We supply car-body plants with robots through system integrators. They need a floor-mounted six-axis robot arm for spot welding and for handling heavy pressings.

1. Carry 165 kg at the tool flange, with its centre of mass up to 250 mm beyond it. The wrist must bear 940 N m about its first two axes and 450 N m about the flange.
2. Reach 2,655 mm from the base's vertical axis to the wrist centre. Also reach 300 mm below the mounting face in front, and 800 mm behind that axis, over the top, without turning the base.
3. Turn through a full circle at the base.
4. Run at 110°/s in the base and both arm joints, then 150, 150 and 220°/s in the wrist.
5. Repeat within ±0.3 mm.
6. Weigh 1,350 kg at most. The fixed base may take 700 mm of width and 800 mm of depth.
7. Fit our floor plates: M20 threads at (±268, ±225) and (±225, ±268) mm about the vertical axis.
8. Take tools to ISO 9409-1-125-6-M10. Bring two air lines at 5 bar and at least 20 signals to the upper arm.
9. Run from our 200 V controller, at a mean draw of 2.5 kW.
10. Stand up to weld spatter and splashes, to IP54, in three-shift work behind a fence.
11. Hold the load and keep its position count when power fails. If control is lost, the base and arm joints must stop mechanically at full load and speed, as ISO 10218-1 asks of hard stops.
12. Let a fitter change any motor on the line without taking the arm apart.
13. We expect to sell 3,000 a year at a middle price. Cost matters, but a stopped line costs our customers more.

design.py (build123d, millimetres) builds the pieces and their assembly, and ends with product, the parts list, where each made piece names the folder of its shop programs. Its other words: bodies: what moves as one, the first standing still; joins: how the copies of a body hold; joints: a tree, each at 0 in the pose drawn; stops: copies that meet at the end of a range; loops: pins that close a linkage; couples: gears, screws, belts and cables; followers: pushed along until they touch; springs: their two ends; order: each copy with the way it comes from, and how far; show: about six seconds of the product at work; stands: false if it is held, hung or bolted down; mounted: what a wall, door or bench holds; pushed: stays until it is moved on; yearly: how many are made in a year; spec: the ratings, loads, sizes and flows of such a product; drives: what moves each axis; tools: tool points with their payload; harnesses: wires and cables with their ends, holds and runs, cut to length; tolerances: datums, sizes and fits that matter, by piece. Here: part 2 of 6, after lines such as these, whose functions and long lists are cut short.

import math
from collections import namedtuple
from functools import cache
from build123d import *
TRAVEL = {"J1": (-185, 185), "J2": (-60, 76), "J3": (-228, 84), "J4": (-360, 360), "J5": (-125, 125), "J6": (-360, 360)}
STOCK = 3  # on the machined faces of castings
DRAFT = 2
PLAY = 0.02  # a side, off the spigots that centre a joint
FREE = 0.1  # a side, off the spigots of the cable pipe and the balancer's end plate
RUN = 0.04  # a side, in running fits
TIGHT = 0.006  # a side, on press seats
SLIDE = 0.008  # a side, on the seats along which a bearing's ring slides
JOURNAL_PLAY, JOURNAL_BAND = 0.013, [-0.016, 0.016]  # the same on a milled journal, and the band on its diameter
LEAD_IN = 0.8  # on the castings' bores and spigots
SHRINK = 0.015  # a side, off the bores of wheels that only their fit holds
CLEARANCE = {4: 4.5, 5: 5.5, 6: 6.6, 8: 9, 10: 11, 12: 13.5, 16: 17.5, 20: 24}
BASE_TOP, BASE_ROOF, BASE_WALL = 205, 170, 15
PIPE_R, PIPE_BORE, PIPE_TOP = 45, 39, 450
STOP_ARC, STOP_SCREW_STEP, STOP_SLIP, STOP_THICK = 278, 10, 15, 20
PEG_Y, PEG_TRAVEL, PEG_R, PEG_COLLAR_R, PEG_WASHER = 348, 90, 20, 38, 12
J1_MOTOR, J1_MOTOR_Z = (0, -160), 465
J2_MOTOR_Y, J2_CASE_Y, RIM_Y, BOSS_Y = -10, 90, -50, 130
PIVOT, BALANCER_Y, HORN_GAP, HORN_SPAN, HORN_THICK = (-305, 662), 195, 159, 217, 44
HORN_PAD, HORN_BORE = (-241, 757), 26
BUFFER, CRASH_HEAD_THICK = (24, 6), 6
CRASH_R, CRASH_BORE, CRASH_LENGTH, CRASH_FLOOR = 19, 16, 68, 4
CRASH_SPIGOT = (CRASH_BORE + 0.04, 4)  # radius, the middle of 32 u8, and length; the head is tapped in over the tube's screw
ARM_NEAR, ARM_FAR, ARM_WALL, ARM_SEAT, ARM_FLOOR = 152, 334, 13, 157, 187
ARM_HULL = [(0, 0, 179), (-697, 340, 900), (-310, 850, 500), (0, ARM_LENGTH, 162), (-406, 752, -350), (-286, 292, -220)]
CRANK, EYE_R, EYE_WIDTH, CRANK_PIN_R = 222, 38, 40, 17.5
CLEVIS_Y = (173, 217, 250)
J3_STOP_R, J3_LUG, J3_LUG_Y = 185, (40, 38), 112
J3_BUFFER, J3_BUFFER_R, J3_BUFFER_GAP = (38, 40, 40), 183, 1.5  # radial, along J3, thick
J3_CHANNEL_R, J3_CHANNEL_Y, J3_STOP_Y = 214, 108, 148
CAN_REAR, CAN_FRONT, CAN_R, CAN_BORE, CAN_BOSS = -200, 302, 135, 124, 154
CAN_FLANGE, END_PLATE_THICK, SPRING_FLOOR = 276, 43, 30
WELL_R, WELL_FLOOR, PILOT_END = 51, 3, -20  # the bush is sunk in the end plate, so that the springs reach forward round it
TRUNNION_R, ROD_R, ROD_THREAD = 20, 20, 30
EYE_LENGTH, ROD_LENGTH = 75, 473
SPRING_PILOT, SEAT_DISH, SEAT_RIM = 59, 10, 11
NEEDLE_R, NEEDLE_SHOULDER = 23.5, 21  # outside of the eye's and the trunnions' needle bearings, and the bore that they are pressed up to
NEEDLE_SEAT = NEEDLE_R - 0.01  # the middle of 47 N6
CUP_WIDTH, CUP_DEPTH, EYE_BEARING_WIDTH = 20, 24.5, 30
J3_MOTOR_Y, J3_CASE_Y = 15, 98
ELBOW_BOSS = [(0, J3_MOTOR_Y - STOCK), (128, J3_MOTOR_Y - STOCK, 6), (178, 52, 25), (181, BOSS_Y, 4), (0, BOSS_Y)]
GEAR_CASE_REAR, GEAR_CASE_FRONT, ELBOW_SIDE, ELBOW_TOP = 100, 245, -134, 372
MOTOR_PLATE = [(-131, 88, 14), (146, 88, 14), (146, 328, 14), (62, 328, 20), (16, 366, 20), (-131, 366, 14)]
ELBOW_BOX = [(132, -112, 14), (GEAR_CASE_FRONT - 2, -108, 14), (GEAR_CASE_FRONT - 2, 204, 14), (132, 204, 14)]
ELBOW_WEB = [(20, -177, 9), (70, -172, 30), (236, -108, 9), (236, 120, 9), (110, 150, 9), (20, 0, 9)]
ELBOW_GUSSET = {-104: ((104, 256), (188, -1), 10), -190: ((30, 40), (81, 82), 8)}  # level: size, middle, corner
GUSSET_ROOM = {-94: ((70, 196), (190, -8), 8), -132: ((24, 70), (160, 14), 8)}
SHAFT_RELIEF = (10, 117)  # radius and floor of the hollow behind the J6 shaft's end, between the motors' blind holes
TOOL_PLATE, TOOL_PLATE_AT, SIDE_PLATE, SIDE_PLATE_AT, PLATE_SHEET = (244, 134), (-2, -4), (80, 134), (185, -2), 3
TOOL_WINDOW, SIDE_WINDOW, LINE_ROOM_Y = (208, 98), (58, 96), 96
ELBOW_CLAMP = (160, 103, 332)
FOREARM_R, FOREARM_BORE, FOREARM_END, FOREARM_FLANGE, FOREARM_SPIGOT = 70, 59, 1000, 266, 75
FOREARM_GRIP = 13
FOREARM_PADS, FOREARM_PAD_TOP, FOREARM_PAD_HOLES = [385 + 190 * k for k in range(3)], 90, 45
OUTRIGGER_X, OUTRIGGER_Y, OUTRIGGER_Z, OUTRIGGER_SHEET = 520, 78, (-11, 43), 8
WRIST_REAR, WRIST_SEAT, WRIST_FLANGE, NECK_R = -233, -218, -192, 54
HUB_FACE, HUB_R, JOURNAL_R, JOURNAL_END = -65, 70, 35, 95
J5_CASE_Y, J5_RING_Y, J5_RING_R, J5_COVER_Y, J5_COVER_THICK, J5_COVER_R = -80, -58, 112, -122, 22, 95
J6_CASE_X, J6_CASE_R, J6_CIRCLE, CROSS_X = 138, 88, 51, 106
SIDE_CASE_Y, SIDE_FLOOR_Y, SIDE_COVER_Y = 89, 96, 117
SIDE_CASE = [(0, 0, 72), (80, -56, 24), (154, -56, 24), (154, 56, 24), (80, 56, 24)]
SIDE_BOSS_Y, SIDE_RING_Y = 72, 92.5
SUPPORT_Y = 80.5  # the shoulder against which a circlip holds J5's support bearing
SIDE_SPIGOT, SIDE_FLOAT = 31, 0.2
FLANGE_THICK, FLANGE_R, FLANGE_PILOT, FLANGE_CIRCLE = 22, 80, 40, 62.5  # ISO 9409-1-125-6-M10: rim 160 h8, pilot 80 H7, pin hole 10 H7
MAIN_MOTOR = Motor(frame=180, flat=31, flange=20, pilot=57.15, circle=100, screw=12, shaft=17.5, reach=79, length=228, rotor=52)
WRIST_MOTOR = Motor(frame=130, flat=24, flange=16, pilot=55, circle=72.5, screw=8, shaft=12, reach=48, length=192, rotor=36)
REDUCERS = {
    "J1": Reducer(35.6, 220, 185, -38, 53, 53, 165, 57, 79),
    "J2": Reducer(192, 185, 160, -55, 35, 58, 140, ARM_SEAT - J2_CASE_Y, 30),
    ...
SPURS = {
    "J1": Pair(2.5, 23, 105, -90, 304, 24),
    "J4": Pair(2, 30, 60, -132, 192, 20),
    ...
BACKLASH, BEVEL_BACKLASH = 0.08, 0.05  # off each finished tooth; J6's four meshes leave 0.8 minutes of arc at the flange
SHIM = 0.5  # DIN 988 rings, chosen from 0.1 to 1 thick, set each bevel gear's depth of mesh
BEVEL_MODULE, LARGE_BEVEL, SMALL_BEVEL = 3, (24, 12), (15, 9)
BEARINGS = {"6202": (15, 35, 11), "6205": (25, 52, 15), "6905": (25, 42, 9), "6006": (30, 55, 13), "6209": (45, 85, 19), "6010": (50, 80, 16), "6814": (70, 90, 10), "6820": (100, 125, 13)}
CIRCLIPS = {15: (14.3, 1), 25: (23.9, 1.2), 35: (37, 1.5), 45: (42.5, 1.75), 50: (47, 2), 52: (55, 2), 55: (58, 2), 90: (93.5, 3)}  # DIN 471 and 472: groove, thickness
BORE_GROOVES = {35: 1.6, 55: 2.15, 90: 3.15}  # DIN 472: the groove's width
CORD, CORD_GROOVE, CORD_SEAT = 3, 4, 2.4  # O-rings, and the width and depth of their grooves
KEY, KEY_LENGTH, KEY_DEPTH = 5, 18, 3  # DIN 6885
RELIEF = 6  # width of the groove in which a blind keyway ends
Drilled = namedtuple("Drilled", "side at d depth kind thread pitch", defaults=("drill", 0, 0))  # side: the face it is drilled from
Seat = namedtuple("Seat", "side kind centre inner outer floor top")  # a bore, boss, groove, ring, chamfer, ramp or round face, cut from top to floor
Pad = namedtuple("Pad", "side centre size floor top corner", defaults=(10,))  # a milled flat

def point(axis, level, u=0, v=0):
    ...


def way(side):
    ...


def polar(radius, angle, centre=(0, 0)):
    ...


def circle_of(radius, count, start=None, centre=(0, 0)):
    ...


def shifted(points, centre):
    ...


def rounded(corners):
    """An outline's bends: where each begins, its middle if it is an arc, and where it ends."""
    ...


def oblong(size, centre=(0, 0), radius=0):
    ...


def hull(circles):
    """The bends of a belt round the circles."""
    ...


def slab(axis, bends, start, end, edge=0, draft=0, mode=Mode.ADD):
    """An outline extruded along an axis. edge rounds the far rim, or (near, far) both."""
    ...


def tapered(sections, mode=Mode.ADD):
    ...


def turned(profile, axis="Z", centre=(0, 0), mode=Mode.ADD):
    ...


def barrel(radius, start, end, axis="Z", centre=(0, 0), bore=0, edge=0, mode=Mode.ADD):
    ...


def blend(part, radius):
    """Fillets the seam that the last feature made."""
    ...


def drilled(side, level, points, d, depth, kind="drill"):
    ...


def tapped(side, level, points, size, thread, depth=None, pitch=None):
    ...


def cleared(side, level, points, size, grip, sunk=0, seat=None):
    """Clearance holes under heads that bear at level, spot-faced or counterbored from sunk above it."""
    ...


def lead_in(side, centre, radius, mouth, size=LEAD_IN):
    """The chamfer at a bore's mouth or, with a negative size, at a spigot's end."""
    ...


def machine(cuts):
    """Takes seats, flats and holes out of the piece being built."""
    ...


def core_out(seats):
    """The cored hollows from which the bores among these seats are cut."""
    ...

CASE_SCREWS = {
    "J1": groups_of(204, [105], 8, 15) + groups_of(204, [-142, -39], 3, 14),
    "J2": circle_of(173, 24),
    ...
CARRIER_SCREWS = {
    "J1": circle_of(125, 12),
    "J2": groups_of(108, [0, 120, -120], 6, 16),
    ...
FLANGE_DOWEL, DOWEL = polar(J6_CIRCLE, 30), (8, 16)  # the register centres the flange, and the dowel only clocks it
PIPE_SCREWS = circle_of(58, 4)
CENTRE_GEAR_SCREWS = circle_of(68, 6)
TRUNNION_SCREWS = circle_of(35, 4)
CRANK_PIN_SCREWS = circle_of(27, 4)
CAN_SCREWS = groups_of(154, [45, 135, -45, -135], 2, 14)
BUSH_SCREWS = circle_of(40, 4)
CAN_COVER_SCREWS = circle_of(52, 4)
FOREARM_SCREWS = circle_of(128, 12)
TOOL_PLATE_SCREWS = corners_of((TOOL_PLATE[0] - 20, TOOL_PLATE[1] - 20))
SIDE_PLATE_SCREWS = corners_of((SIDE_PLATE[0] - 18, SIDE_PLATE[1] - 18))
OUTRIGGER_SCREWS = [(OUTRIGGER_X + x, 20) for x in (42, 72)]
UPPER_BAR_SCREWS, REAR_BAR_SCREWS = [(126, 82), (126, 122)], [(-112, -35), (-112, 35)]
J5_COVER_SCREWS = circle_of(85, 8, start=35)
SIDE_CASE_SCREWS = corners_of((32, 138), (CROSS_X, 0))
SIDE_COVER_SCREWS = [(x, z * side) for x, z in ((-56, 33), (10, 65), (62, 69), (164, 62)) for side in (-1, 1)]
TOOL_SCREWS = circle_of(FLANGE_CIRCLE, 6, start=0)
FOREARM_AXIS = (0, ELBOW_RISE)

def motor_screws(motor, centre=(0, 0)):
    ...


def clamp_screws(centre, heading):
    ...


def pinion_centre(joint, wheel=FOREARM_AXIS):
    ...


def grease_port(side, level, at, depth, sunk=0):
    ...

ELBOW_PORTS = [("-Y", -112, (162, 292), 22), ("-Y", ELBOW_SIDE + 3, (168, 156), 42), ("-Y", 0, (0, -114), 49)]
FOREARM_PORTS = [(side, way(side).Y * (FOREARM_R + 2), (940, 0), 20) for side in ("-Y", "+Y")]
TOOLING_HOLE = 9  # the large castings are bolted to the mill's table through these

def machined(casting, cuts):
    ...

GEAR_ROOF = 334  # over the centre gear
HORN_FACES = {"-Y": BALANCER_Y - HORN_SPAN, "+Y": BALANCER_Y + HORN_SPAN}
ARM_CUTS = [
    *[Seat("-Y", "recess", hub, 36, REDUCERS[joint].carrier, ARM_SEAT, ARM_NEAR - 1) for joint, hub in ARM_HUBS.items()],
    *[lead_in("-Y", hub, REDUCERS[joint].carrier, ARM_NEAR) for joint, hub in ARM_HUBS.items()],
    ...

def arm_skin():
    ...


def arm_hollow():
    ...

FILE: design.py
@cache
def clevis_gap():
    with BuildPart() as part:
        slab("Y", oblong((180, 150), (-CRANK - 20, 0)), *CLEVIS_Y[:2])
        barrel(ARM_HULL[0][2] + 0.5, ARM_NEAR, ARM_FAR, "Y", mode=Mode.SUBTRACT)
    return part.part


def make_lower_arm():
    with BuildPart() as part:
        add(arm_skin())
        add([arm_hollow(), clevis_gap()], mode=Mode.SUBTRACT)
        machine(ARM_CUTS)
    return part.part


# ================================================================ Balancer castings, z along the rod
CAN_COVER_HOLES = tapped("-Z", CAN_REAR, CAN_COVER_SCREWS, 6, 12, depth=22)
JACKING_HOLES = tapped("-Z", CAN_REAR, circle_of(52, 2, start=0), 12, 23.5)  # under the cover
CAN_VENTS = drilled("+Z", END_PLATE_THICK, circle_of(95.5, 4, start=0), 6, 18)
CAN_CUTS = [
    Seat("+Z", "face", (0, 0), 115, 190, CAN_FRONT, CAN_FRONT + STOCK),
    Seat("+Z", "recess", (0, 0), CAN_BORE - 1, CAN_BORE + 3, CAN_FRONT - 7, CAN_FRONT),
    lead_in("+Z", (0, 0), CAN_BORE + 3, CAN_FRONT),
    *[Seat(side, "face", (0, 0), 0, 46, way(side).Y * CAN_BOSS, way(side).Y * (CAN_BOSS + STOCK)) for side in HORN_FACES],
    *[hole for side in HORN_FACES for hole in drilled(side, way(side).Y * CAN_BOSS, [(0, 0)], 2 * NEEDLE_SHOULDER, CAN_BOSS - CAN_BORE + 4)],
    *[hole for side in HORN_FACES for hole in drilled(side, way(side).Y * CAN_BOSS, [(0, 0)], 2 * NEEDLE_SEAT, CUP_DEPTH, "ream")],
    *tapped("+Z", CAN_FRONT, CAN_SCREWS, 12, 21),
    *CAN_COVER_HOLES,
    *JACKING_HOLES,
]
CAN_ROOM = [(0, CAN_REAR - 60), (38, CAN_REAR - 60), (38, CAN_REAR + 18), (CAN_BORE, CAN_REAR + 20, 18), (CAN_BORE, CAN_FRONT + 80), (0, CAN_FRONT + 80)]
END_PLATE_CUTS = [
    Seat("-Z", "boss", (0, 0), CAN_BORE + 3 - FREE, 195, 0, -6),
    Seat("+Z", "bore", (0, 0), 25, WELL_R, WELL_FLOOR, END_PLATE_THICK),
    Seat("-Z", "recess", (0, 0), 25, 28, WELL_FLOOR + STOCK + 1, PILOT_END),
    lead_in("-Z", (0, 0), CAN_BORE + 3 - FREE, -5, -LEAD_IN),
    lead_in("+Z", (0, 0), 28, WELL_FLOOR),
    *cleared("+Z", END_PLATE_THICK - 16, CAN_SCREWS, 12, END_PLATE_THICK - 14, sunk=16),
    *tapped("+Z", WELL_FLOOR, BUSH_SCREWS, 6, 14),
]


@cache
def can_skin():
    with BuildPart() as part:
        turned([(0, CAN_REAR), (66, CAN_REAR), (68, CAN_REAR + 2), (CAN_R, CAN_REAR + 6, 32), (CAN_R, CAN_FRONT - 10), (0, CAN_FRONT - 10)])
        slab("Z", oblong((CAN_FLANGE, CAN_FLANGE), radius=56), CAN_FRONT + STOCK, CAN_FRONT - 32, 2)
        for side in (-1, 1):
            turned([(0, side * 110), (46, side * 110), (38, side * (CAN_BOSS + STOCK)), (0, side * (CAN_BOSS + STOCK))], "Y")
            blend(part, 6)
    return part.part


def make_balancer_can():
    with BuildPart() as part:
        add(can_skin())
        turned(CAN_ROOM, mode=Mode.SUBTRACT)
        machine(CAN_CUTS)
    return part.part


@cache
def end_plate_casting():
    with BuildPart() as part:
        for face, edge in ((-STOCK, 0), (END_PLATE_THICK - 2, 6)):
            slab("Z", oblong((CAN_FLANGE, CAN_FLANGE), radius=56), SPRING_FLOOR, face, edge, DRAFT)
        turned([(0, -5), (130, -5), (131, 0), (0, 0)])
        turned([(0, -6), (123, -6), (122, SPRING_FLOOR, 2), (0, SPRING_FLOOR)], mode=Mode.SUBTRACT)
        turned([(0, PILOT_END), (SPRING_PILOT - 1.2, PILOT_END, 3), (SPRING_PILOT, SPRING_FLOOR + 1), (0, SPRING_FLOOR + 1)])
        blend(part, 1.5)
    return part.part


def make_balancer_end_plate():
    return machined(end_plate_casting(), END_PLATE_CUTS + CAN_VENTS)


# ================================================================ Elbow housing
WRIST_AXES = ("J4", "J5", "J6")
ELBOW_TOOLING = [*drilled("-Y", 76, [(0, -190)], TOOLING_HOLE, 50), *drilled("-Y", -76, [(189, 357)], TOOLING_HOLE, 90)]
# These two pass through the front flange and the channel's wall, outside both rooms.
FRONT_TOOLING = [hole for p, depth in (((60, 341), 46), ((121, -88), 64)) for hole in drilled("+X", GEAR_CASE_FRONT + STOCK, [p], TOOLING_HOLE, depth)]
FOREARM_RING = 86.5
ELBOW_CUTS = [
    Seat("+Y", "bore", (0, 0), 137, 165, J3_CASE_Y, J3_STOP_Y),
    Seat("+Y", "bore", (0, 0), 124, REDUCERS["J3"].spigot, 47, J3_CASE_Y),
    Pad("-Y", (0, 0), (196, 196), J3_MOTOR_Y, J3_MOTOR_Y - STOCK, 31.5),
    Pad("-Y", (-114, -10), (50, 200), J3_MOTOR_Y, J3_MOTOR_Y - STOCK),
    Seat("-Y", "bore", (0, 0), 38, MAIN_MOTOR.pilot, J3_MOTOR_Y + 7, J3_MOTOR_Y),
    Pad("-Y", SIDE_PLATE_AT, (110, 164), ELBOW_SIDE, ELBOW_SIDE - STOCK, 25),
    Pad("+X", TOOL_PLATE_AT, (TOOL_PLATE[0] + 10, TOOL_PLATE[1] + 10), GEAR_CASE_FRONT, GEAR_CASE_FRONT + STOCK),
    Seat("+X", "face", FOREARM_AXIS, 68, 149, GEAR_CASE_FRONT, GEAR_CASE_FRONT + STOCK),
    Seat("+X", "bore", FOREARM_AXIS, FOREARM_SPIGOT - STOCK, FOREARM_SPIGOT, GEAR_CASE_FRONT - 31, GEAR_CASE_FRONT),
    *[Pad("-X", pinion_centre(joint), (144, 144), GEAR_CASE_REAR, GEAR_CASE_REAR - STOCK, 31.5) for joint in WRIST_AXES],
    *[Seat("-X", "bore", pinion_centre(joint), 39, WRIST_MOTOR.pilot, GEAR_CASE_REAR + 7, GEAR_CASE_REAR) for joint in WRIST_AXES],
    Seat("+X", "ring", FOREARM_AXIS, FOREARM_RING - CORD_GROOVE / 2, FOREARM_RING + CORD_GROOVE / 2, GEAR_CASE_FRONT - CORD_SEAT, GEAR_CASE_FRONT),
    lead_in("+Y", (0, 0), REDUCERS["J3"].spigot, J3_CASE_Y, CORD / 2),
    lead_in("-Y", (0, 0), MAIN_MOTOR.pilot, J3_MOTOR_Y),
    lead_in("+X", FOREARM_AXIS, FOREARM_SPIGOT, GEAR_CASE_FRONT),
    *[lead_in("-X", pinion_centre(joint), WRIST_MOTOR.pilot, GEAR_CASE_REAR) for joint in WRIST_AXES],
    *tapped("+Y", J3_CASE_Y, CASE_SCREWS["J3"], 12, 28),
    *tapped("-Y", J3_MOTOR_Y, motor_screws(MAIN_MOTOR), 12, 23, depth=28),
    *tapped("-Y", ELBOW_SIDE, shifted(SIDE_PLATE_SCREWS, SIDE_PLATE_AT), 5, 11),
    *tapped("-Y", ELBOW_SIDE + 2, [(118, -28), (118, 20)], 8, 14),
    *tapped("+X", GEAR_CASE_FRONT, shifted(FOREARM_SCREWS, FOREARM_AXIS), 10, 22.5),
    *tapped("+X", GEAR_CASE_FRONT, shifted(TOOL_PLATE_SCREWS, TOOL_PLATE_AT), 5, 11),
    *[hole for joint in WRIST_AXES for hole in tapped("-X", GEAR_CASE_REAR, motor_screws(WRIST_MOTOR, pinion_centre(joint)), 8, 16)],
    *tapped("+Z", ELBOW_CLAMP[2], clamp_screws(ELBOW_CLAMP[:2], 0) + UPPER_BAR_SCREWS, 6, 14),
    *tapped("-Y", J3_MOTOR_Y, REAR_BAR_SCREWS, 6, 14),
    *tapped("+Z", ELBOW_TOP, [(x, y) for x in (155.5, 222.5) for y in (-62, -2)], 10, 15),
    *[hole for port, sunk in zip(ELBOW_PORTS, (6, 4, 0)) for hole in grease_port(*port, sunk)],
]


def gear_room(wall):
    return hull([(*pinion_centre(joint), 42 + wall) for joint in ("J6", "J5", "J4")] + [(*FOREARM_AXIS, 70 + wall)])


def j3_flank(side, radius):
    """A point on a flank of the elbow's stop; the arm's lug meets its buffer half a degree past that end of J3's travel."""
    limit = TRAVEL["J3"][side > 0]
    return polar(side * (J3_LUG[0] / 2 + J3_BUFFER_GAP + J3_BUFFER[2]), limit, polar(radius, limit - 90))


J3_STOP = [(*j3_flank(side, radius), 2) for side in (-1, 1) for radius in (150, J3_CHANNEL_R - 5)[::side]]
J3_BUFFER_PLACES = [Plane(point("Y", J3_CHANNEL_Y + J3_BUFFER[1] / 2, *j3_flank(side, J3_BUFFER_R)), x_dir=point("Y", 0, *polar(1, limit - 90)), z_dir=point("Y", 0, *polar(-side, limit)))
                    for side, limit in zip((-1, 1), TRAVEL["J3"])]

@cache
def elbow_casting():
    with BuildPart() as part:
        slab("X", rounded(MOTOR_PLATE), GEAR_CASE_REAR - STOCK, 138, 10)
        slab("X", gear_room(12), 120, 230)
        blend(part, 8)
        barrel(146, GEAR_CASE_FRONT + STOCK, 208, "X", FOREARM_AXIS, edge=12)
        blend(part, 8)
        slab("Y", rounded(ELBOW_BOX), ELBOW_SIDE + 1, 139, (10, 10))
        blend(part, 3)
        slab("Z", oblong((112, 88), (182, -32), 14), 300, ELBOW_TOP, 5)
        blend(part, 5)
        slab("Z", oblong((74, 74), (ELBOW_CLAMP[0] - 13, ELBOW_CLAMP[1]), 8), 270, ELBOW_CLAMP[2], 2)
        slab("X", oblong((TOOL_PLATE[0] + 4, TOOL_PLATE[1] + 4), TOOL_PLATE_AT, 8), 225, GEAR_CASE_FRONT + STOCK)
        slab("Y", oblong((SIDE_PLATE[0] + 4, SIDE_PLATE[1] + 4), SIDE_PLATE_AT, 8), -118, ELBOW_SIDE - STOCK)
        slab("Y", oblong((48, 80), (126, -4), 12), -108, ELBOW_SIDE + 2, (4, 4))
        blend(part, 5)
        turned(ELBOW_BOSS, "Y")
        slab("Y", rounded(ELBOW_WEB), 56, BOSS_Y - 2, (6, 6))
        slab("Y", oblong((56, 50), (0, 25 - J3_STOP_R - J3_LUG[1] / 2), 10), 76, BOSS_Y - 6, (5, 5))
        blend(part, 5)
        tapered(ELBOW_GUSSET)
        turned([(0, J3_CHANNEL_Y), (J3_CHANNEL_R, J3_CHANNEL_Y, 3), (J3_CHANNEL_R + 1, ARM_NEAR), (0, ARM_NEAR)], "Y", mode=Mode.SUBTRACT)
        slab("Y", rounded(J3_STOP), J3_CHANNEL_Y - 2, J3_STOP_Y, 1.5)
        barrel(13, 30, ELBOW_PORTS[2][1], "Y", ELBOW_PORTS[2][2], edge=3)
        slab("X", gear_room(0), 123, 217, (6, 6), mode=Mode.SUBTRACT)
        barrel(SHAFT_RELIEF[0], 130, SHAFT_RELIEF[1], "X", FOREARM_AXIS, edge=3, mode=Mode.SUBTRACT)
        for joint in WRIST_AXES:
            barrel(40, GEAR_CASE_REAR, 135, "X", pinion_centre(joint), mode=Mode.SUBTRACT)
        turned([(0, 0), (40, 0), (40, 46), (127, 46, 3), (128, 56), (0, 56)], "Y", mode=Mode.SUBTRACT)
        # The room for the tool lines, behind the two plates.
        slab("Z", rounded([(144, -118, 8), (229, -118, 8), (229, LINE_ROOM_Y, 8), (180, LINE_ROOM_Y, 8), (180, 80, 8), (164, 66, 8), (160, 40, 8), (144, 28, 8)]), -96, 92, (6, 6), mode=Mode.SUBTRACT)
        slab("X", rounded([(-30, 80), (LINE_ROOM_Y, 80), (LINE_ROOM_Y, 130), (30, 130), (30, 100, 4), (-30, 100, 6)]), 158, 214, mode=Mode.SUBTRACT)
        slab("X", rounded([(-14, 112, 2), (LINE_ROOM_Y, 118, 8), (LINE_ROOM_Y, 192, 4), (88, 192, 4), (48, 153, 30)]), 128, 216, mode=Mode.SUBTRACT)
        slab("X", oblong(TOOL_WINDOW, TOOL_PLATE_AT, 14), 222, 260, mode=Mode.SUBTRACT)
        tapered(GUSSET_ROOM, Mode.SUBTRACT)
        slab("Y", oblong(SIDE_WINDOW, SIDE_PLATE_AT, 14), -150, -110, mode=Mode.SUBTRACT)
        core_out(ELBOW_CUTS)
    return part.part


def make_elbow_housing():
    return machined(elbow_casting(), ELBOW_CUTS + ELBOW_TOOLING + FRONT_TOOLING)


# ================================================================ Forearm, about its own axis
J4_BEARINGS, J4_PRELOAD = (235, 905), 3  # the front one floats, and two disc springs in the gap behind it load both with 200 N
FOREARM_SKIN = [(0, 232), (78, 232), (80, GEAR_CASE_FRONT - STOCK, 2.5), (145, GEAR_CASE_FRONT - STOCK), (145, FOREARM_FLANGE - 1, 5), (108, FOREARM_FLANGE + 1, 12), (FOREARM_R + 2, 335, 70),
                (FOREARM_R, 400), (FOREARM_R, 950, 22), (103, 974, 8), (103, FOREARM_END + STOCK), (0, FOREARM_END + STOCK)]
FOREARM_ROOM = [(0, 170), (35, 170), (35, 259, 3), (95, 259, 6), (FOREARM_BORE, 335, 60), (FOREARM_BORE, J4_BEARINGS[1] - 11, 6), (35, J4_BEARINGS[1] - 11, 3),
                (35, J4_BEARINGS[1] + 19), (56, J4_BEARINGS[1] + 21, 6), (57, 960, 10), (70, 986), (70, 1060), (0, 1060)]
FOREARM_CUTS = [
    Seat("-X", "boss", (0, 0), FOREARM_SPIGOT - PLAY, 160, GEAR_CASE_FRONT, 232),
    Seat("-X", "face", (0, 0), 30, 85, J4_BEARINGS[0], 232),
    lead_in("-X", (0, 0), FOREARM_SPIGOT - PLAY, J4_BEARINGS[0], -LEAD_IN),
    Seat("-X", "recess", (0, 0), 35, 40 - TIGHT, J4_BEARINGS[0] + 16, J4_BEARINGS[0]),
    Seat("+X", "face", (0, 0), 65, 120, FOREARM_END, FOREARM_END + STOCK),
    Seat("+X", "recess", (0, 0), 66, REDUCERS["J4"].spigot, FOREARM_END - 14, FOREARM_END),
    Seat("+X", "recess", (0, 0), 35, 40 + SLIDE, J4_BEARINGS[1] - J4_PRELOAD, J4_BEARINGS[1] + 22),
    lead_in("+X", (0, 0), 40 + SLIDE, J4_BEARINGS[1] + 20, 1.5),
    lead_in("-X", (0, 0), 40 - TIGHT, J4_BEARINGS[0]),
    lead_in("+X", (0, 0), REDUCERS["J4"].spigot, FOREARM_END, CORD / 2),
    *[Pad("+Z", (x, 0), (64, 100), FOREARM_PAD_TOP, FOREARM_PAD_TOP + STOCK, 25) for x in FOREARM_PADS],
    Pad("+Y", (OUTRIGGER_X + 55, 20), (100, 44), OUTRIGGER_Y, OUTRIGGER_Y + STOCK, 0),
    *cleared("+X", GEAR_CASE_FRONT + FOREARM_GRIP, FOREARM_SCREWS, 10, FOREARM_GRIP + 1, sunk=10, seat=22),
    *tapped("+X", FOREARM_END, CASE_SCREWS["J4"], 8, 21),
    *tapped("+Z", FOREARM_PAD_TOP, [(x, side * FOREARM_PAD_HOLES / 2) for x in FOREARM_PADS for side in (-1, 1)], 10, 15),
    *tapped("+Y", OUTRIGGER_Y, OUTRIGGER_SCREWS, 8, 16),
    *[hole for port in FOREARM_PORTS for hole in grease_port(*port)],
]


@cache
def forearm_skin():
    with BuildPart() as part:
        turned(FOREARM_SKIN, "X")
        for x in FOREARM_PADS:
            slab("Z", oblong((44, 78), (x, 0), 20), 40, FOREARM_PAD_TOP + STOCK, 0, 4)
            blend(part, 8)
        slab("Z", oblong((76, 40), (OUTRIGGER_X + 55, OUTRIGGER_Y + STOCK - 20), 6), 0, 40, 4, 1.2)
        blend(part, 8)
        for _, level, centre, _ in FOREARM_PORTS:
            barrel(9, math.copysign(FOREARM_R - 4, level), level, "Y", centre, edge=2)
    return part.part


def make_forearm():
    with BuildPart() as part:
        add(forearm_skin())
        turned(FOREARM_ROOM, "X", mode=Mode.SUBTRACT)
        machine(FOREARM_CUTS)
    return part.part


# ================================================================ Wrist castings
CROSS_BEARINGS = (34, 75)
J4_MARK, J5_MARK, MARK_FLAT = (-226, -103), (-121, 1.5 - NECK_R), 1  # x and y of the two zero marks; depth of a flat on a rim
WRIST_NECK = [(0, WRIST_REAR - STOCK), (95, WRIST_REAR - STOCK), (94, -211, 4), (85, -209, 2), (84, WRIST_FLANGE + STOCK), (NECK_R, WRIST_FLANGE + STOCK, 2), (NECK_R, -10), (0, -10)]
WRIST_HUB = [(0, HUB_FACE - STOCK), (HUB_R, HUB_FACE - STOCK), (HUB_R, -30, 6), (57, -22, 6), (57, 56, 12), (JOURNAL_R + STOCK, 66, 2.5), (JOURNAL_R + STOCK, JOURNAL_END + STOCK), (0, JOURNAL_END + STOCK)]
WRIST_CUTS = [
    Seat("-X", "face", (0, 0), 70, 110, WRIST_REAR, WRIST_REAR - STOCK),
    Seat("-X", "bore", (0, 0), 38, REDUCERS["J4"].carrier, WRIST_SEAT, WRIST_REAR),
    Seat("-X", "bore", (0, 0), 37, 42.5 - TIGHT, WRIST_SEAT + 19.1, WRIST_SEAT),
    Seat("-X", "bore", (0, 0), 37, 40 + SLIDE, -23, WRIST_SEAT + 19.1),
    Seat("-X", "recess", (0, 0), 40, 40.5, -70, WRIST_SEAT + 19.1),
    Seat("-X", "ramp", (0, 0), 40 + SLIDE, 40.4, -68, -70),
    Seat("-Y", "face", (0, 0), 30, 80, HUB_FACE, HUB_FACE - STOCK),
    Seat("-Y", "bore", (0, 0), 35, 40 - TIGHT, HUB_FACE + 19, HUB_FACE),
    Seat("-Y", "bore", (0, 0), 20, 38.5, 28, HUB_FACE + 19),
    Seat("+Y", "face", (0, 0), 20, 50, JOURNAL_END, JOURNAL_END + STOCK),
    Seat("+Y", "boss", (0, 0), JOURNAL_R - JOURNAL_PLAY, 58, 68, JOURNAL_END),
    Seat("+Y", "bore", (0, 0), 22, 26 + SLIDE, CROSS_BEARINGS[0], JOURNAL_END),
    Seat("+Y", "bore", (0, 0), 22, 25, 20, CROSS_BEARINGS[0]),
    Seat("+Y", "groove", (0, 0), 26, 27.5, CROSS_BEARINGS[1] + 15, CROSS_BEARINGS[1] + 17.1),
    Seat("+X", "boss", (0, 0), NECK_R + 3, 92, WRIST_FLANGE, WRIST_FLANGE + STOCK),
    Pad("-Y", (J5_MARK[0], 0), (16, 40), J5_MARK[1], -NECK_R - 0.5, 5),
    lead_in("-X", (0, 0), REDUCERS["J4"].carrier, WRIST_REAR),
    lead_in("-X", (0, 0), 42.5 - TIGHT, WRIST_SEAT),
    lead_in("-Y", (0, 0), 40 - TIGHT, HUB_FACE),
    lead_in("+Y", (0, 0), 26 + SLIDE, JOURNAL_END),
    lead_in("+Y", (0, 0), JOURNAL_R - JOURNAL_PLAY, JOURNAL_END, -LEAD_IN),
    *cleared("+X", WRIST_FLANGE, CARRIER_SCREWS["J4"], 12, 27),
    *tapped("-Y", HUB_FACE, CARRIER_SCREWS["J5"], 12, 21),
]


@cache
def wrist_skin():
    with BuildPart() as part:
        turned(WRIST_NECK, "X")
        turned(WRIST_HUB, "Y")
        blend(part, 4)
        slab("X", oblong((24, 40), (J4_MARK[1] + 12, 0), 4), WRIST_REAR - STOCK, -206, 3)
    return part.part


@cache
def wrist_casting():
    with BuildPart() as part:
        add(wrist_skin())
        core_out(WRIST_CUTS)
        barrel(36, -30, -20, "X", mode=Mode.SUBTRACT)
    return part.part


def make_wrist_body():
    return machined(wrist_casting(), WRIST_CUTS)


CROSS_AT = (CROSS_X, 0)
TILTING_NOSE = [(0, 72), (66, 72, 10), (J6_CASE_R + 1, 112, 20), (J6_CASE_R + 1, J6_CASE_X + STOCK), (0, J6_CASE_X + STOCK)]
TILTING_CHEEK = [(0, 0, J5_RING_R), (116, -42, 16), (116, 42, 16)]
J6_OUTLET_X, J6_OUTLET_BEARING = 126, -70  # square to the nose, between the neck's scoop and a screw
J6_OUTLET = Plane(point("X", J6_OUTLET_X, *polar(J6_CASE_R + 1, J6_OUTLET_BEARING)), z_dir=point("X", 0, *polar(1, J6_OUTLET_BEARING)))
J6_OUTLET_CUTS = [Drilled(J6_OUTLET.z_dir, J6_OUTLET.origin, 10, 64, "tap", 10, 1)]
TILTING_CUTS = [
    Seat("-Y", "face", (0, 0), 70, J5_RING_R + 1, J5_CASE_Y, J5_CASE_Y - 10),
    Seat("-Y", "bore", (0, 0), 72, REDUCERS["J5"].spigot, J5_CASE_Y + 13, J5_CASE_Y),
    Seat("+X", "face", (0, 0), 25, 135, J6_CASE_X, J6_CASE_X + STOCK),
    Seat("+X", "recess", (0, 0), 25, REDUCERS["J6"].spigot, J6_CASE_X - 3.2, J6_CASE_X),
    Seat("+Y", "boss", CROSS_AT, SIDE_SPIGOT - PLAY, 100, SIDE_CASE_Y, JOURNAL_END + STOCK),
    Seat("+Y", "face", CROSS_AT, 20, 45, JOURNAL_END, JOURNAL_END + STOCK),
    Seat("+Y", "bore", CROSS_AT, 22, 26 + SLIDE, CROSS_BEARINGS[0], JOURNAL_END),
    Seat("+Y", "bore", CROSS_AT, 0, 25, 12, CROSS_BEARINGS[0]),
    Seat("+Y", "groove", CROSS_AT, 26, 27.5, CROSS_BEARINGS[1] + 15, CROSS_BEARINGS[1] + 17.1),
    lead_in("-Y", (0, 0), REDUCERS["J5"].spigot, J5_CASE_Y),
    lead_in("+X", (0, 0), REDUCERS["J6"].spigot, J6_CASE_X),
    lead_in("+Y", CROSS_AT, 26 + SLIDE, JOURNAL_END),
    lead_in("+Y", CROSS_AT, SIDE_SPIGOT - PLAY, JOURNAL_END, -LEAD_IN),
    *tapped("-Y", J5_CASE_Y, CASE_SCREWS["J5"], 8, 15, depth=24),
    *tapped("+X", J6_CASE_X, CASE_SCREWS["J6"], 8, 16),
    *tapped("+Y", SIDE_CASE_Y, SIDE_CASE_SCREWS, 8, 14),
    *J6_OUTLET_CUTS,
]


@cache
def tilting_casting():
    with BuildPart() as part:
        turned(TILTING_NOSE, "X")
        slab("Y", hull(TILTING_CHEEK), J5_CASE_Y - STOCK, J5_RING_Y, (2, 5))
        blend(part, 3)
        slab("Y", oblong((62, 160), (CROSS_X + 3, 0), 10), SIDE_CASE_Y + STOCK, 50, 8)
        blend(part, 8)
        barrel(33, 56, JOURNAL_END + STOCK, "Y", CROSS_AT)
        # The neck lies in these two scoops at the ends of J5's travel.
        for limit in TRAVEL["J5"]:
            with Locations(Rot(0, limit - 90, 0)):
                Cylinder(NECK_R + 2.5, 220, align=(Align.CENTER, Align.CENTER, Align.MIN), mode=Mode.SUBTRACT)
        slab("X", oblong((30, 40), (J5_CASE_Y + 18, 0)), -J5_RING_R - 1, MARK_FLAT - J5_RING_R, mode=Mode.SUBTRACT)
        barrel(HUB_R + 6, J5_CASE_Y - 10, -20, "Y", mode=Mode.SUBTRACT)
        turned([(0, 100), (28, 100, 8), (30, J6_CASE_X + 5), (0, J6_CASE_X + 5)], "X", mode=Mode.SUBTRACT)
        core_out(TILTING_CUTS)
    return part.part


def make_tilting_housing():
    return machined(tilting_casting(), TILTING_CUTS)


SIDE_ROOM = [(0, 0, 59), (*CROSS_AT, 59)]
SUPPORT_CLIP_Y = SUPPORT_Y + BEARINGS["6814"][2]
SIDE_CASE_CUTS = [
    Pad("+Y", (53, 0), (300, 210), SIDE_COVER_Y, SIDE_COVER_Y + STOCK, 40),
    Seat("+Y", "bore", (0, 0), 39, 45 - TIGHT, SUPPORT_Y, SIDE_FLOOR_Y),
    Seat("+Y", "bore", (0, 0), 39.5, 42.5, SIDE_BOSS_Y - 4, SUPPORT_Y),
    Seat("+Y", "bore", CROSS_AT, SIDE_SPIGOT - STOCK, SIDE_SPIGOT + SIDE_FLOAT, SIDE_CASE_Y - 7, SIDE_FLOOR_Y),
    Seat("+Y", "groove", (0, 0), 45, CIRCLIPS[90][0] / 2, SUPPORT_CLIP_Y, SUPPORT_CLIP_Y + BORE_GROOVES[90]),
    Seat("+Y", "groove", CROSS_AT, SIDE_SPIGOT, SIDE_SPIGOT + CORD_SEAT, SIDE_RING_Y - CORD_GROOVE / 2, SIDE_RING_Y + CORD_GROOVE / 2),
    Pad("-Y", (135, 0), (140, 220), SIDE_CASE_Y, SIDE_CASE_Y - STOCK, 25),
    lead_in("+Y", (0, 0), 45 - TIGHT, SIDE_FLOOR_Y),
    lead_in("-Y", (0, 0), 42.5, SIDE_BOSS_Y),
    *cleared("+Y", SIDE_COVER_Y - 10, SIDE_CASE_SCREWS, 8, 22, sunk=10),
    *tapped("+Y", SIDE_COVER_Y, SIDE_COVER_SCREWS, 5, 11, depth=33),
]


@cache
def side_case_casting():
    with BuildPart() as part:
        slab("Y", hull(SIDE_CASE), SIDE_COVER_Y + STOCK, SIDE_CASE_Y - STOCK, 4, 1.5)
        turned([(0, SIDE_CASE_Y), (56, SIDE_CASE_Y), (54, SIDE_BOSS_Y, 4), (0, SIDE_BOSS_Y)], "Y")
        blend(part, 3)
        slab("Y", hull(SIDE_ROOM), SIDE_COVER_Y + STOCK, SIDE_FLOOR_Y, 2, DRAFT, Mode.SUBTRACT)
        core_out(SIDE_CASE_CUTS)
    return part.part


def make_wrist_gear_case():
    return machined(side_case_casting(), SIDE_CASE_CUTS)


# ================================================================ Turned pieces, z along the axis
EDGE = -0.5  # lead-in chamfer


def turned_piece(profile, cuts=()):
    with BuildPart() as part:
        turned(profile)
        machine(cuts)
    return part.part


def groove(radius, level):
    """The corners of a DIN 471 circlip's groove, rising along a shaft."""
    root, thick = CIRCLIPS[round(2 * radius)]
    return [(radius, level), (root / 2, level), (root / 2, level + thick + 0.1), (radius, level + thick + 0.1)]


def key_seat(radius, level):
    return Pad("+X", (0, level), (KEY, KEY_LENGTH), radius - KEY_DEPTH, radius + 0.1, KEY / 2)


def keyway(radius, start, end, width=KEY, height=KEY - KEY_DEPTH):
    slab("Z", oblong((radius + height + 0.1, width), ((radius + height + 0.1) / 2, 0)), start, end, mode=Mode.SUBTRACT)


def relief(radius, mouth, end, width=KEY, height=KEY - KEY_DEPTH):
    """Radius and levels of the groove behind a blind keyway, into which the slotting tool and its chips run out."""
    return radius + height + width / 10, end, end + math.copysign(RELIEF, end - mouth)


def blind_keyway(*sizes):
    barrel(*relief(*sizes), mode=Mode.SUBTRACT)
    keyway(*sizes)


PIPE_Z, PIPE_FLANGE, PIPE_RING_Z = BASE_TOP + 5, 8, -8
PIPE_GROOVE = [(r, PIPE_RING_Z + side * CORD_GROOVE / 2) for side in (-1, 1) for r in (PIPE_R - CORD_SEAT, PIPE_R - FREE)[::side]]
CABLE_PIPE = [(PIPE_BORE, -14, 3), (PIPE_R - FREE, -14, EDGE), *PIPE_GROOVE, (PIPE_R - FREE, 0), (68, 0, EDGE), (68, PIPE_FLANGE, EDGE), (PIPE_R, PIPE_FLANGE), (PIPE_R, PIPE_TOP - PIPE_Z, -2), (PIPE_BORE, PIPE_TOP - PIPE_Z, 3)]
CABLE_PIPE_CUTS = cleared("+Z", PIPE_FLANGE, PIPE_SCREWS, 6, PIPE_FLANGE)


def make_cable_pipe():
    return turned_piece(CABLE_PIPE, CABLE_PIPE_CUTS)


TRUNNION_HEAD, TRUNNION_LENGTH = 12, HORN_SPAN - CAN_BORE - 1
TRUNNION_SEATS = (HORN_BORE - PLAY, TRUNNION_R - PLAY / 2)  # in the horn, and the needles' raceway
TRUNNION_SHOULDER = HORN_SPAN - CAN_BOSS - 0.3
TRUNNION = [(0, -TRUNNION_HEAD), (47, -TRUNNION_HEAD, -1), (47, 0, EDGE), (TRUNNION_SEATS[0], 0), (TRUNNION_SEATS[0], TRUNNION_SHOULDER, -0.3), (TRUNNION_SEATS[1], TRUNNION_SHOULDER),
            (TRUNNION_SEATS[1], TRUNNION_LENGTH, -1), (0, TRUNNION_LENGTH)]


def grease_way(head, level, side, radius):
    """From a nipple in a pin's head to the unloaded side of its raceway."""
    return grease_port("-Z", -head, (0, 0), head + level + 3) + drilled(side, way(side).X * (radius + 0.2), [(0, level)], 4, radius)


TRUNNION_CUTS = cleared("-Z", 6 - TRUNNION_HEAD, TRUNNION_SCREWS, 8, 6, sunk=6)
TRUNNION_WAY = grease_way(TRUNNION_HEAD, TRUNNION_LENGTH - 11, "-X", TRUNNION_R)


def make_balancer_trunnion():
    return turned_piece(TRUNNION, TRUNNION_CUTS + TRUNNION_WAY)


CRANK_PIN_HEAD, CRANK_PIN_LENGTH = 6, CLEVIS_Y[2] - ARM_NEAR - 2
CRANK_PIN = [(0, -CRANK_PIN_HEAD), (34, -CRANK_PIN_HEAD, EDGE), (34, 0, EDGE), (CRANK_PIN_R - PLAY / 2, 0), (CRANK_PIN_R - PLAY / 2, CRANK_PIN_LENGTH, -1), (0, CRANK_PIN_LENGTH)]
CRANK_PIN_CUTS = cleared("-Z", -CRANK_PIN_HEAD, CRANK_PIN_SCREWS, 6, CRANK_PIN_HEAD) + grease_way(CRANK_PIN_HEAD, CLEVIS_Y[2] - BALANCER_Y, "+X", CRANK_PIN_R)


def make_balancer_pin():
    return turned_piece(CRANK_PIN, CRANK_PIN_CUTS)


# The rod's z runs from its rear shoulder; both ends are M30x2.
ROD_PITCH, ROD_TAIL, ROD_NOSE, SEAT_THICK, NUT_THICK = 2, 42, 36, 15, 24
BALANCER_ROD = [(0, -ROD_TAIL), (ROD_THREAD / 2, -ROD_TAIL, -1.5), (ROD_THREAD / 2, -5), (13.5, -5), (13.5, 0), (ROD_R - RUN, 0, EDGE), (ROD_R - RUN, ROD_LENGTH, EDGE), (13.5, ROD_LENGTH),
                (13.5, ROD_LENGTH + 5), (ROD_THREAD / 2, ROD_LENGTH + 5), (ROD_THREAD / 2, ROD_LENGTH + ROD_NOSE, -1.5), (0, ROD_LENGTH + ROD_NOSE)]
LOCK_PIN, LOCK_PIN_AT = 6, 24
BALANCER_ROD_CUTS = drilled("+Y", ROD_THREAD / 2, [(0, ROD_LENGTH + LOCK_PIN_AT)], LOCK_PIN, ROD_THREAD + 1)


def make_balancer_rod():
    return turned_piece(BALANCER_ROD, BALANCER_ROD_CUTS)


SPRING_SEAT = [(15.1, -SEAT_THICK, EDGE), (34, -SEAT_THICK), (34, -SEAT_RIM - SEAT_DISH, EDGE), (119, -SEAT_RIM - SEAT_DISH, -5), (119, -SEAT_DISH, EDGE), (SPRING_PILOT, -SEAT_DISH),
               (SPRING_PILOT, 3, -2), (ROD_R + 1, 3, EDGE), (ROD_R + 1, 0), (15.1, 0)]


def make_spring_seat():
    return turned_piece(SPRING_SEAT)


BUSH_FLANGE, BUSH_R, BUSH_NIPPLE = 13, 49, (0, 29)  # the unpinned eye comes to rest on the flange
GUIDE_BUSH = [(ROD_R, -84, EDGE), (28 - PLAY, -84, -1), (28 - PLAY, 0), (BUSH_R, 0, EDGE), (BUSH_R, BUSH_FLANGE, EDGE), (ROD_R, BUSH_FLANGE, EDGE)]
GUIDE_BUSH_CUTS = [Drilled(point("X", 0, *polar(1, 70)), point("Z", BUSH_FLANGE - 2, *BUSH_NIPPLE), 3, 33)]
GUIDE_BUSH_CUTS += cleared("+Z", BUSH_FLANGE, BUSH_SCREWS, 6, BUSH_FLANGE) + tapped("+Z", BUSH_FLANGE, [BUSH_NIPPLE], 6, 7, 9)


def make_guide_bush():
    return turned_piece(GUIDE_BUSH, GUIDE_BUSH_CUTS)


ROD_EYE = [(0, 0, EYE_R), (6 - STOCK - EYE_LENGTH, 19, 6), (6 - STOCK - EYE_LENGTH, -19, 6)]
FORGING_STOCK = 2
ROD_EYE_CUTS = [
    *[Pad(side, (-20, 0), (130, 90), way(side).Z * EYE_WIDTH / 2, way(side).Z * (EYE_WIDTH / 2 + FORGING_STOCK)) for side in ("+Z", "-Z")],
    Pad("-X", (0, 0), (64, 56), -EYE_LENGTH, -EYE_LENGTH - STOCK),
    *drilled("+Z", EYE_WIDTH / 2, [(0, 0)], 2 * NEEDLE_SHOULDER, EYE_WIDTH + 0.5, "ream"),
    *drilled("+Z", EYE_WIDTH / 2, [(0, 0)], 2 * NEEDLE_SEAT, (EYE_WIDTH + EYE_BEARING_WIDTH) / 2, "ream"),
    *drilled("+Z", EYE_WIDTH / 2, [(LOCK_PIN_AT - EYE_LENGTH, 0)], LOCK_PIN, EYE_WIDTH),
    *tapped("-X", -EYE_LENGTH, [(0, 0)], ROD_THREAD, ROD_NOSE + 3, ROD_NOSE + 8, ROD_PITCH),
]


def rod_eye_forging():
    with BuildPart() as part:
        for side in (-1, 1):
            slab("Z", hull(ROD_EYE), 0, side * (EYE_WIDTH / 2 + FORGING_STOCK), 2, 5)
    return part.part


def make_rod_eye():
    return machined(rod_eye_forging(), ROD_EYE_CUTS)


COVER_GRIP = 14
WRIST_COVER = [(0, 15), (74, 15), (74, 0, EDGE), (J5_COVER_R, 0, EDGE), (J5_COVER_R, J5_COVER_THICK, 5), (0, J5_COVER_THICK)]
WRIST_COVER_CUTS = [*cleared("+Z", COVER_GRIP, J5_COVER_SCREWS, 6, COVER_GRIP, sunk=J5_COVER_THICK - COVER_GRIP), *tapped("+Z", J5_COVER_THICK, [(0, 0)], 10, 10, pitch=1)]


def make_wrist_cover():
    return turned_piece(WRIST_COVER, WRIST_COVER_CUTS)


TOOL_FLANGE = [(20, 0, EDGE), (REDUCERS["J6"].carrier, 0), (REDUCERS["J6"].carrier, -4, EDGE), (FLANGE_R, -4, EDGE), (FLANGE_R, FLANGE_THICK, -1), (FLANGE_PILOT, FLANGE_THICK, EDGE),
               (FLANGE_PILOT, FLANGE_THICK - 8), (20, FLANGE_THICK - 8, EDGE)]
FLANGE_GRIP = FLANGE_THICK - 9
FLANGE_FLAT = Pad("-X", (0, 9), (50, 44), MARK_FLAT - FLANGE_R, -FLANGE_R - 0.5)
TOOL_FLANGE_CUTS = [*cleared("+Z", FLANGE_GRIP, CARRIER_SCREWS["J6"], 8, FLANGE_GRIP, sunk=9), *tapped("+Z", FLANGE_THICK, TOOL_SCREWS, 10, 16, 18.5),
                    *drilled("+Z", FLANGE_THICK, [(0, FLANGE_CIRCLE)], 10, 12, "ream"), *drilled("-Z", 0, [FLANGE_DOWEL], DOWEL[0] + 2 * FREE, DOWEL[1] / 2 + 1), FLANGE_FLAT]


def make_tool_flange():
    return turned_piece(TOOL_FLANGE, TOOL_FLANGE_CUTS)


PEG_FOOT, PEG_COLLAR, PEG_TOP, PEG_BUFFER = -STOP_THICK - 0.6, 14, 54, (27, 38)  # the sleeve's outside and length; it quiets the dog's daily push
STOP_PEG = [(0, PEG_FOOT), (PEG_R, PEG_FOOT, EDGE), (PEG_R, 0), (PEG_COLLAR_R, 0, EDGE), (PEG_COLLAR_R, PEG_COLLAR, -1), (PEG_R, PEG_COLLAR), (PEG_R, PEG_TOP, -2), (0, PEG_TOP)]
STOP_PEG_CUTS = tapped("-Z", PEG_FOOT, [(0, 0)], 16, 27)


def make_j1_stop_peg():
    return turned_piece(STOP_PEG, STOP_PEG_CUTS)


CRASH_TUBE = [(CLEARANCE[10] / 2, 0), (CRASH_R, 0, EDGE), (CRASH_R, CRASH_LENGTH), (CRASH_BORE, CRASH_LENGTH, EDGE), (CRASH_BORE, CRASH_FLOOR, 1), (CLEARANCE[10] / 2, CRASH_FLOOR)]
CRASH_HEAD = [(0, -CRASH_SPIGOT[1]), (CRASH_SPIGOT[0], -CRASH_SPIGOT[1], EDGE), (CRASH_SPIGOT[0], 0), (BUFFER[0], 0, EDGE), (BUFFER[0], CRASH_HEAD_THICK), (0, CRASH_HEAD_THICK)]


def make_j2_crash_tube():
    return turned_piece(CRASH_TUBE)


def make_j2_crash_head():
    return turned_piece(CRASH_HEAD)


# ================================================================ Spur gears
def half_tooth(radius, module, teeth, backlash=BACKLASH):
    """Half the angle, in radians, that a 20 degree involute tooth fills at that radius."""
    pitch = module * teeth / 2
    involute = lambda r: math.tan(a := math.acos(min(pitch * math.cos(math.radians(20)) / r, 1))) - a
    return (math.pi * module / 2 - backlash) / (2 * pitch) + involute(pitch) - involute(radius)


def tip(module, teeth):
    return module * (teeth / 2 + 1)


def cut_teeth(module, teeth, start, end):
    root, outside = module * (teeth / 2 - 1.25), tip(module, teeth) + 0.6
    foot = max(root, module * teeth / 2 * math.cos(math.radians(20)))
    flank = lambda r, side: polar(r, side * (180 / teeth - math.degrees(half_tooth(r, module, teeth))))
    with BuildSketch() as gap:
        with BuildLine():
            for side in (-1, 1):
                ThreePointArc(*(flank(r, side) for r in (foot, (foot + outside) / 2, outside)))
            Polyline(*dict.fromkeys([flank(foot, -1), flank(root, -1), flank(root, 1), flank(foot, 1)]))
            Line(flank(outside, -1), flank(outside, 1))
        make_face()
    with BuildSketch(Plane.XY.offset(start)) as gaps:
        with PolarLocations(0, teeth, 180 / teeth):
            add(gap.sketch)
    extrude(gaps.sketch, amount=end - start, dir=(0, 0, 1), mode=Mode.SUBTRACT)


def rim(joint, start=0):
    pair = SPURS[joint]
    return [(tip(pair.module, pair.wheel), start + z, EDGE) for z in (0, pair.width)]


CENTRE_GEAR_TOP = GEAR_ROOF + 13 - SPURS["J1"].level
CENTRE_GEAR = [(47, 5), (55, 5), (55, 0, EDGE), *rim("J1"), (54, SPURS["J1"].width), (54, CENTRE_GEAR_TOP - 13.2), (50 + TIGHT, CENTRE_GEAR_TOP - 13.2), (50 + TIGHT, CENTRE_GEAR_TOP - 1, EDGE), (47, CENTRE_GEAR_TOP - 1, EDGE)]
CENTRE_GEAR_CUTS = cleared("+Z", 15, CENTRE_GEAR_SCREWS, 8, 15, sunk=9)


def make_centre_gear():
    pair = SPURS["J1"]
    with BuildPart() as part:
        turned(CENTRE_GEAR)
        cut_teeth(pair.module, pair.wheel, 0, pair.width)
        machine(CENTRE_GEAR_CUTS)
    return part.part


# The J4 and J5 wheels hold, in their backs, the bearing that places the next shaft inside. A DIN 472 circlip in a collar keeps it there.
WHEEL_CIRCLIPS = {"J4": 55, "J5": 35}

WHEELS = {
    "J4": [(25 - SHRINK, 13, EDGE), (27.5 - TIGHT, 13), (27.5 - TIGHT, -7, EDGE), (35, -7, EDGE), (35, 0), *rim("J4"), (35, 20), (35, 40, EDGE), (29.5, 40), (29.5, 43), (25 - SHRINK, 43, EDGE)],
    "J5": [(15 - SHRINK, 11, EDGE), (17.5 - TIGHT, 11), (17.5 - TIGHT, -4, EDGE), (25, -4, EDGE), (25, 0), *rim("J5"), (25, 20), (25, 36, EDGE), (18.8, 36), (18.8, 39), (15 - SHRINK, 39, EDGE)],
    "J6": [(7.5, 0, EDGE), *rim("J6"), (15, 20), (15, 22, EDGE), (10.6, 22), (10.6, 25), (7.5, 25, EDGE)],
    "cross": [(12.5, -8, EDGE), (16.5, -8), (16.5, 0), *rim("cross"), (12.5, 13, EDGE)],
}


def wheel_groove(joint):
    """Radius and levels of the circlip's groove behind a wheel's bearing."""
    size = WHEEL_CIRCLIPS[joint]
    return CIRCLIPS[size][0] / 2, -BORE_GROOVES[size], 0


def wheel(joint):
    pair, profile = SPURS[joint], WHEELS[joint]
    with BuildPart() as part:
        turned(profile)
        if joint in WHEEL_CIRCLIPS:
            barrel(*wheel_groove(joint), mode=Mode.SUBTRACT)
        cut_teeth(pair.module, pair.wheel, 0, pair.width)
        keyway(profile[0][0], profile[0][1], profile[-1][1])
    return part.part


def make_j4_wheel():
    return wheel("J4")


def make_j5_wheel():
    return wheel("J5")


def make_j6_wheel():
    return wheel("J6")


def make_cross_gear():
    return wheel("cross")


SHAFT_SHOULDER = 10  # of each motor's shaft, in front of its flange
MOTOR_KEYS = {MAIN_MOTOR: (10, 5, 3, 40), WRIST_MOTOR: (8, 4, 3, 25)}  # DIN 6885: width, depth in the shaft, height above it, length


def pinion_sizes(joint):
    """A pinion's motor, where its teeth start and end, where its draw bolt bears, and its profile; z runs from the motor's flange."""
    pair, motor = SPURS[joint], MAIN_MOTOR if joint == "J1" else WRIST_MOTOR
    start = (J1_MOTOR_Z - pair.level - pair.width if joint == "J1" else pair.level - GEAR_CASE_REAR) - 1
    end, hub, outside, floor = start + pair.width + 2, motor.shaft + 8, tip(pair.module, pair.pinion), motor.reach + 2
    nose = max(end, floor + 8)
    front = [(hub, end), (hub, nose, EDGE)] if nose > end else []
    bolt = nose if nose > end else nose - 9
    well = [(4.5, nose)] if nose > end else [(7.5, nose), (7.5, bolt), (4.5, bolt)]
    return motor, start, end, bolt, [(4.5, floor), (motor.shaft, floor), (motor.shaft, SHAFT_SHOULDER, EDGE), (hub, SHAFT_SHOULDER, EDGE), (hub, start), (outside, start, EDGE), (outside, end, EDGE), *front, *well]


def pinion_keyway(motor):
    width, _, height, length = MOTOR_KEYS[motor]
    return motor.shaft, SHAFT_SHOULDER, SHAFT_SHOULDER + length + 9, width, height


def pinion(joint):
    motor, start, end, _, profile = pinion_sizes(joint)
    with BuildPart() as part:
        turned(profile)
        cut_teeth(SPURS[joint].module, SPURS[joint].pinion, start, end)
        blind_keyway(*pinion_keyway(motor))
    return part.part


def make_j1_pinion():
    return pinion("J1")


def make_j4_pinion():
    return pinion("J4")


def make_j5_pinion():
    return pinion("J5")


def make_j6_pinion():
    return pinion("J6")


# ================================================================ The three nested shafts; z runs from J3 along the forearm
J4_TUBE = [(19, 208, EDGE), (25 + TIGHT, 208, -1), (25 + TIGHT, 251), (27, 251), (27, J4_BEARINGS[1]), (25 + TIGHT, J4_BEARINGS[1]), *groove(25 + TIGHT, J4_BEARINGS[1] + 16)[:3], (25 - PLAY, J4_BEARINGS[1] + 18.1), (25 - PLAY, 995, -1), (19, 995, EDGE)]
J5_TUBE = [(10, 167, EDGE), (15 + TIGHT, 167, -1), (15 + TIGHT, 205), (17, 205), (17, 1050), (15 - PLAY, 1050), (15 - PLAY, 1084, -1), (10, 1084, EDGE)]
J6_SHAFT = [(0, 124), (7.5 + TIGHT, 124, EDGE), *groove(7.5 + TIGHT, 126.9), (7.5 + TIGHT, 164), (9, 164), (9, 1088, EDGE), (7.5 - PLAY, 1088), (7.5 - PLAY, 1112, -1), (0, 1112)]
STEADY_AT = 620  # a bush, bonded on the J6 shaft and loose in the drawn tube, keeps it from whirling at its top speed of 2420 rpm
STEADY_BUSH = [(9 + PLAY, 0), (9.85, 0, -0.3), (9.85, 20, -0.3), (9 + PLAY, 20)]
KEY_SEATS = {"J4": (25, (221, 981)), "J5": (15, (180, 1071)), "J6": (7.5, (140, 1100))}  # radius, middles


def shaft_key_seats(joint):
    radius, middles = KEY_SEATS[joint]
    return [key_seat(radius, level) for level in middles]


def make_j4_drive_tube():
    return turned_piece(J4_TUBE, shaft_key_seats("J4"))


def make_j5_drive_tube():
    return turned_piece(J5_TUBE, shaft_key_seats("J5"))


def make_j6_drive_shaft():
    return turned_piece(J6_SHAFT, shaft_key_seats("J6"))


def make_steady_bush():
    return turned_piece(STEADY_BUSH)


# ================================================================ Mitre gears; z runs from the cone's apex along the shank
def on_cone(distance, height):
    """Radius and level of a point that far along the pitch cone, and that high above it."""
    return (distance + height) * math.sqrt(0.5), (distance - height) * math.sqrt(0.5)


def cone_length(teeth):
    return BEVEL_MODULE * teeth * math.sqrt(0.5)


def bevel_head(teeth, face, back):
    """The head's corners, from the dish in front over the tips to its back face."""
    heel, under = cone_length(teeth), -1.6 * BEVEL_MODULE
    toe = 1 - face / heel
    return [on_cone(heel * toe, under * toe), on_cone(heel * toe, BEVEL_MODULE * toe), on_cone(heel, BEVEL_MODULE), on_cone(heel, under), (on_cone(heel, under)[0], back, EDGE)]


def bevel_flank(teeth, height):
    """A point of the flank at the heel, beside the gap that is centred on +x."""
    heel = cone_length(teeth)
    radius, level = on_cone(heel, height)
    half = half_tooth(heel + height, BEVEL_MODULE, teeth * math.sqrt(2), BEVEL_BACKLASH) * (heel + height)
    return Vector(*polar(radius, 180 / teeth - math.degrees(half / radius)), level)


def cut_bevel_teeth(teeth, face):
    flank = [bevel_flank(teeth, -1.2 * BEVEL_MODULE) - Vector(0, 0.4), *(bevel_flank(teeth, BEVEL_MODULE * height) for height in (-1.1, 0, 1.1))]
    sections = []
    for share in (0.96 - face / cone_length(teeth), 1.26):
        left, right = ([Vector(p.X, side * p.Y, p.Z) * share for p in flank] for side in (1, -1))
        with BuildLine(mode=Mode.PRIVATE) as section:
            Polyline(right[1], right[0], left[0], left[1])
            ThreePointArc(*left[1:])
            Line(left[3], right[3])
            ThreePointArc(*right[:0:-1])
        sections.append(section.wire())
    gap = Solid.make_loft(sections, ruled=True)
    add([gap.rotate(Axis.Z, (k + 0.5) * 360 / teeth) for k in range(teeth)], mode=Mode.SUBTRACT)


def bevel_profile(size, back, shank, bore=()):
    head = bevel_head(*size, back)
    return [*bore[:-1], (bore[-1], head[0][1]) if bore else (0, head[0][1]), *head, *shank]


SMALL_BACK, LARGE_BACK, PINION_TAIL, SOCKET_END = 32, 45, 226, 190
J5_BEVEL_PINION = bevel_profile(LARGE_BEVEL, LARGE_BACK, [(29, LARGE_BACK), (29, 50), (25 + TIGHT, 50), (25 + TIGHT, 67, -0.3), (24.2, 67), (24.2, 199 - SHIM), (22.5 + TIGHT, 199 - SHIM), *groove(22.5 + TIGHT, 218 + SHIM),
                                                          (22.5 + TIGHT, PINION_TAIL, EDGE), (15, PINION_TAIL, EDGE)], [(15, 110), (16 - TIGHT, 110), (16 - TIGHT, 43), (21 - TIGHT, 43), 21 - TIGHT])
J5_BEVEL_GEAR = bevel_profile(LARGE_BEVEL, LARGE_BACK, [(29, LARGE_BACK), (29, 46 - SHIM), (25 + TIGHT, 46 - SHIM), (25 + TIGHT, 62, EDGE), (12.5 - PLAY, 62), (12.5 - PLAY, 104, -1), (0, 104)])
J6_BEVEL_PINION = bevel_profile(SMALL_BEVEL, SMALL_BACK, [(15, SMALL_BACK), (15, 34 - SHIM), (12.5 + TIGHT, 34 - SHIM), (12.5 + TIGHT, 44), (12.5 - PLAY / 2, 44), (12.5 - PLAY / 2, SOCKET_END, -1), (7.5, SOCKET_END, EDGE), (7.5, SOCKET_END - 28), (0, SOCKET_END - 28)])
CROSS_BEVEL_SHAFT = bevel_profile(SMALL_BEVEL, SMALL_BACK, [(16, SMALL_BACK), (16, CROSS_BEARINGS[0] - SHIM), (12.5 + TIGHT, CROSS_BEARINGS[0] - SHIM), *groove(12.5 + TIGHT, 111 + SHIM), (12.5 + TIGHT, 115, EDGE), (0, 115)])
J6_BEVEL_GEAR = bevel_profile(SMALL_BEVEL, SMALL_BACK, [(15, SMALL_BACK), (15, 38 - SHIM), (10 + TIGHT, 38 - SHIM), (10 + TIGHT, 66, -1), (0, 66)])
BEVEL_KEYS = {"J5": (12.5, 88), "cross": (12.5, 100.5), "J6": (10, 52)}  # radius, middle
BEVEL_KEYWAYS = {"J5": (15, PINION_TAIL, PINION_TAIL - 32), "J6": (7.5, SOCKET_END, SOCKET_END - 21)}  # radius, mouth, end
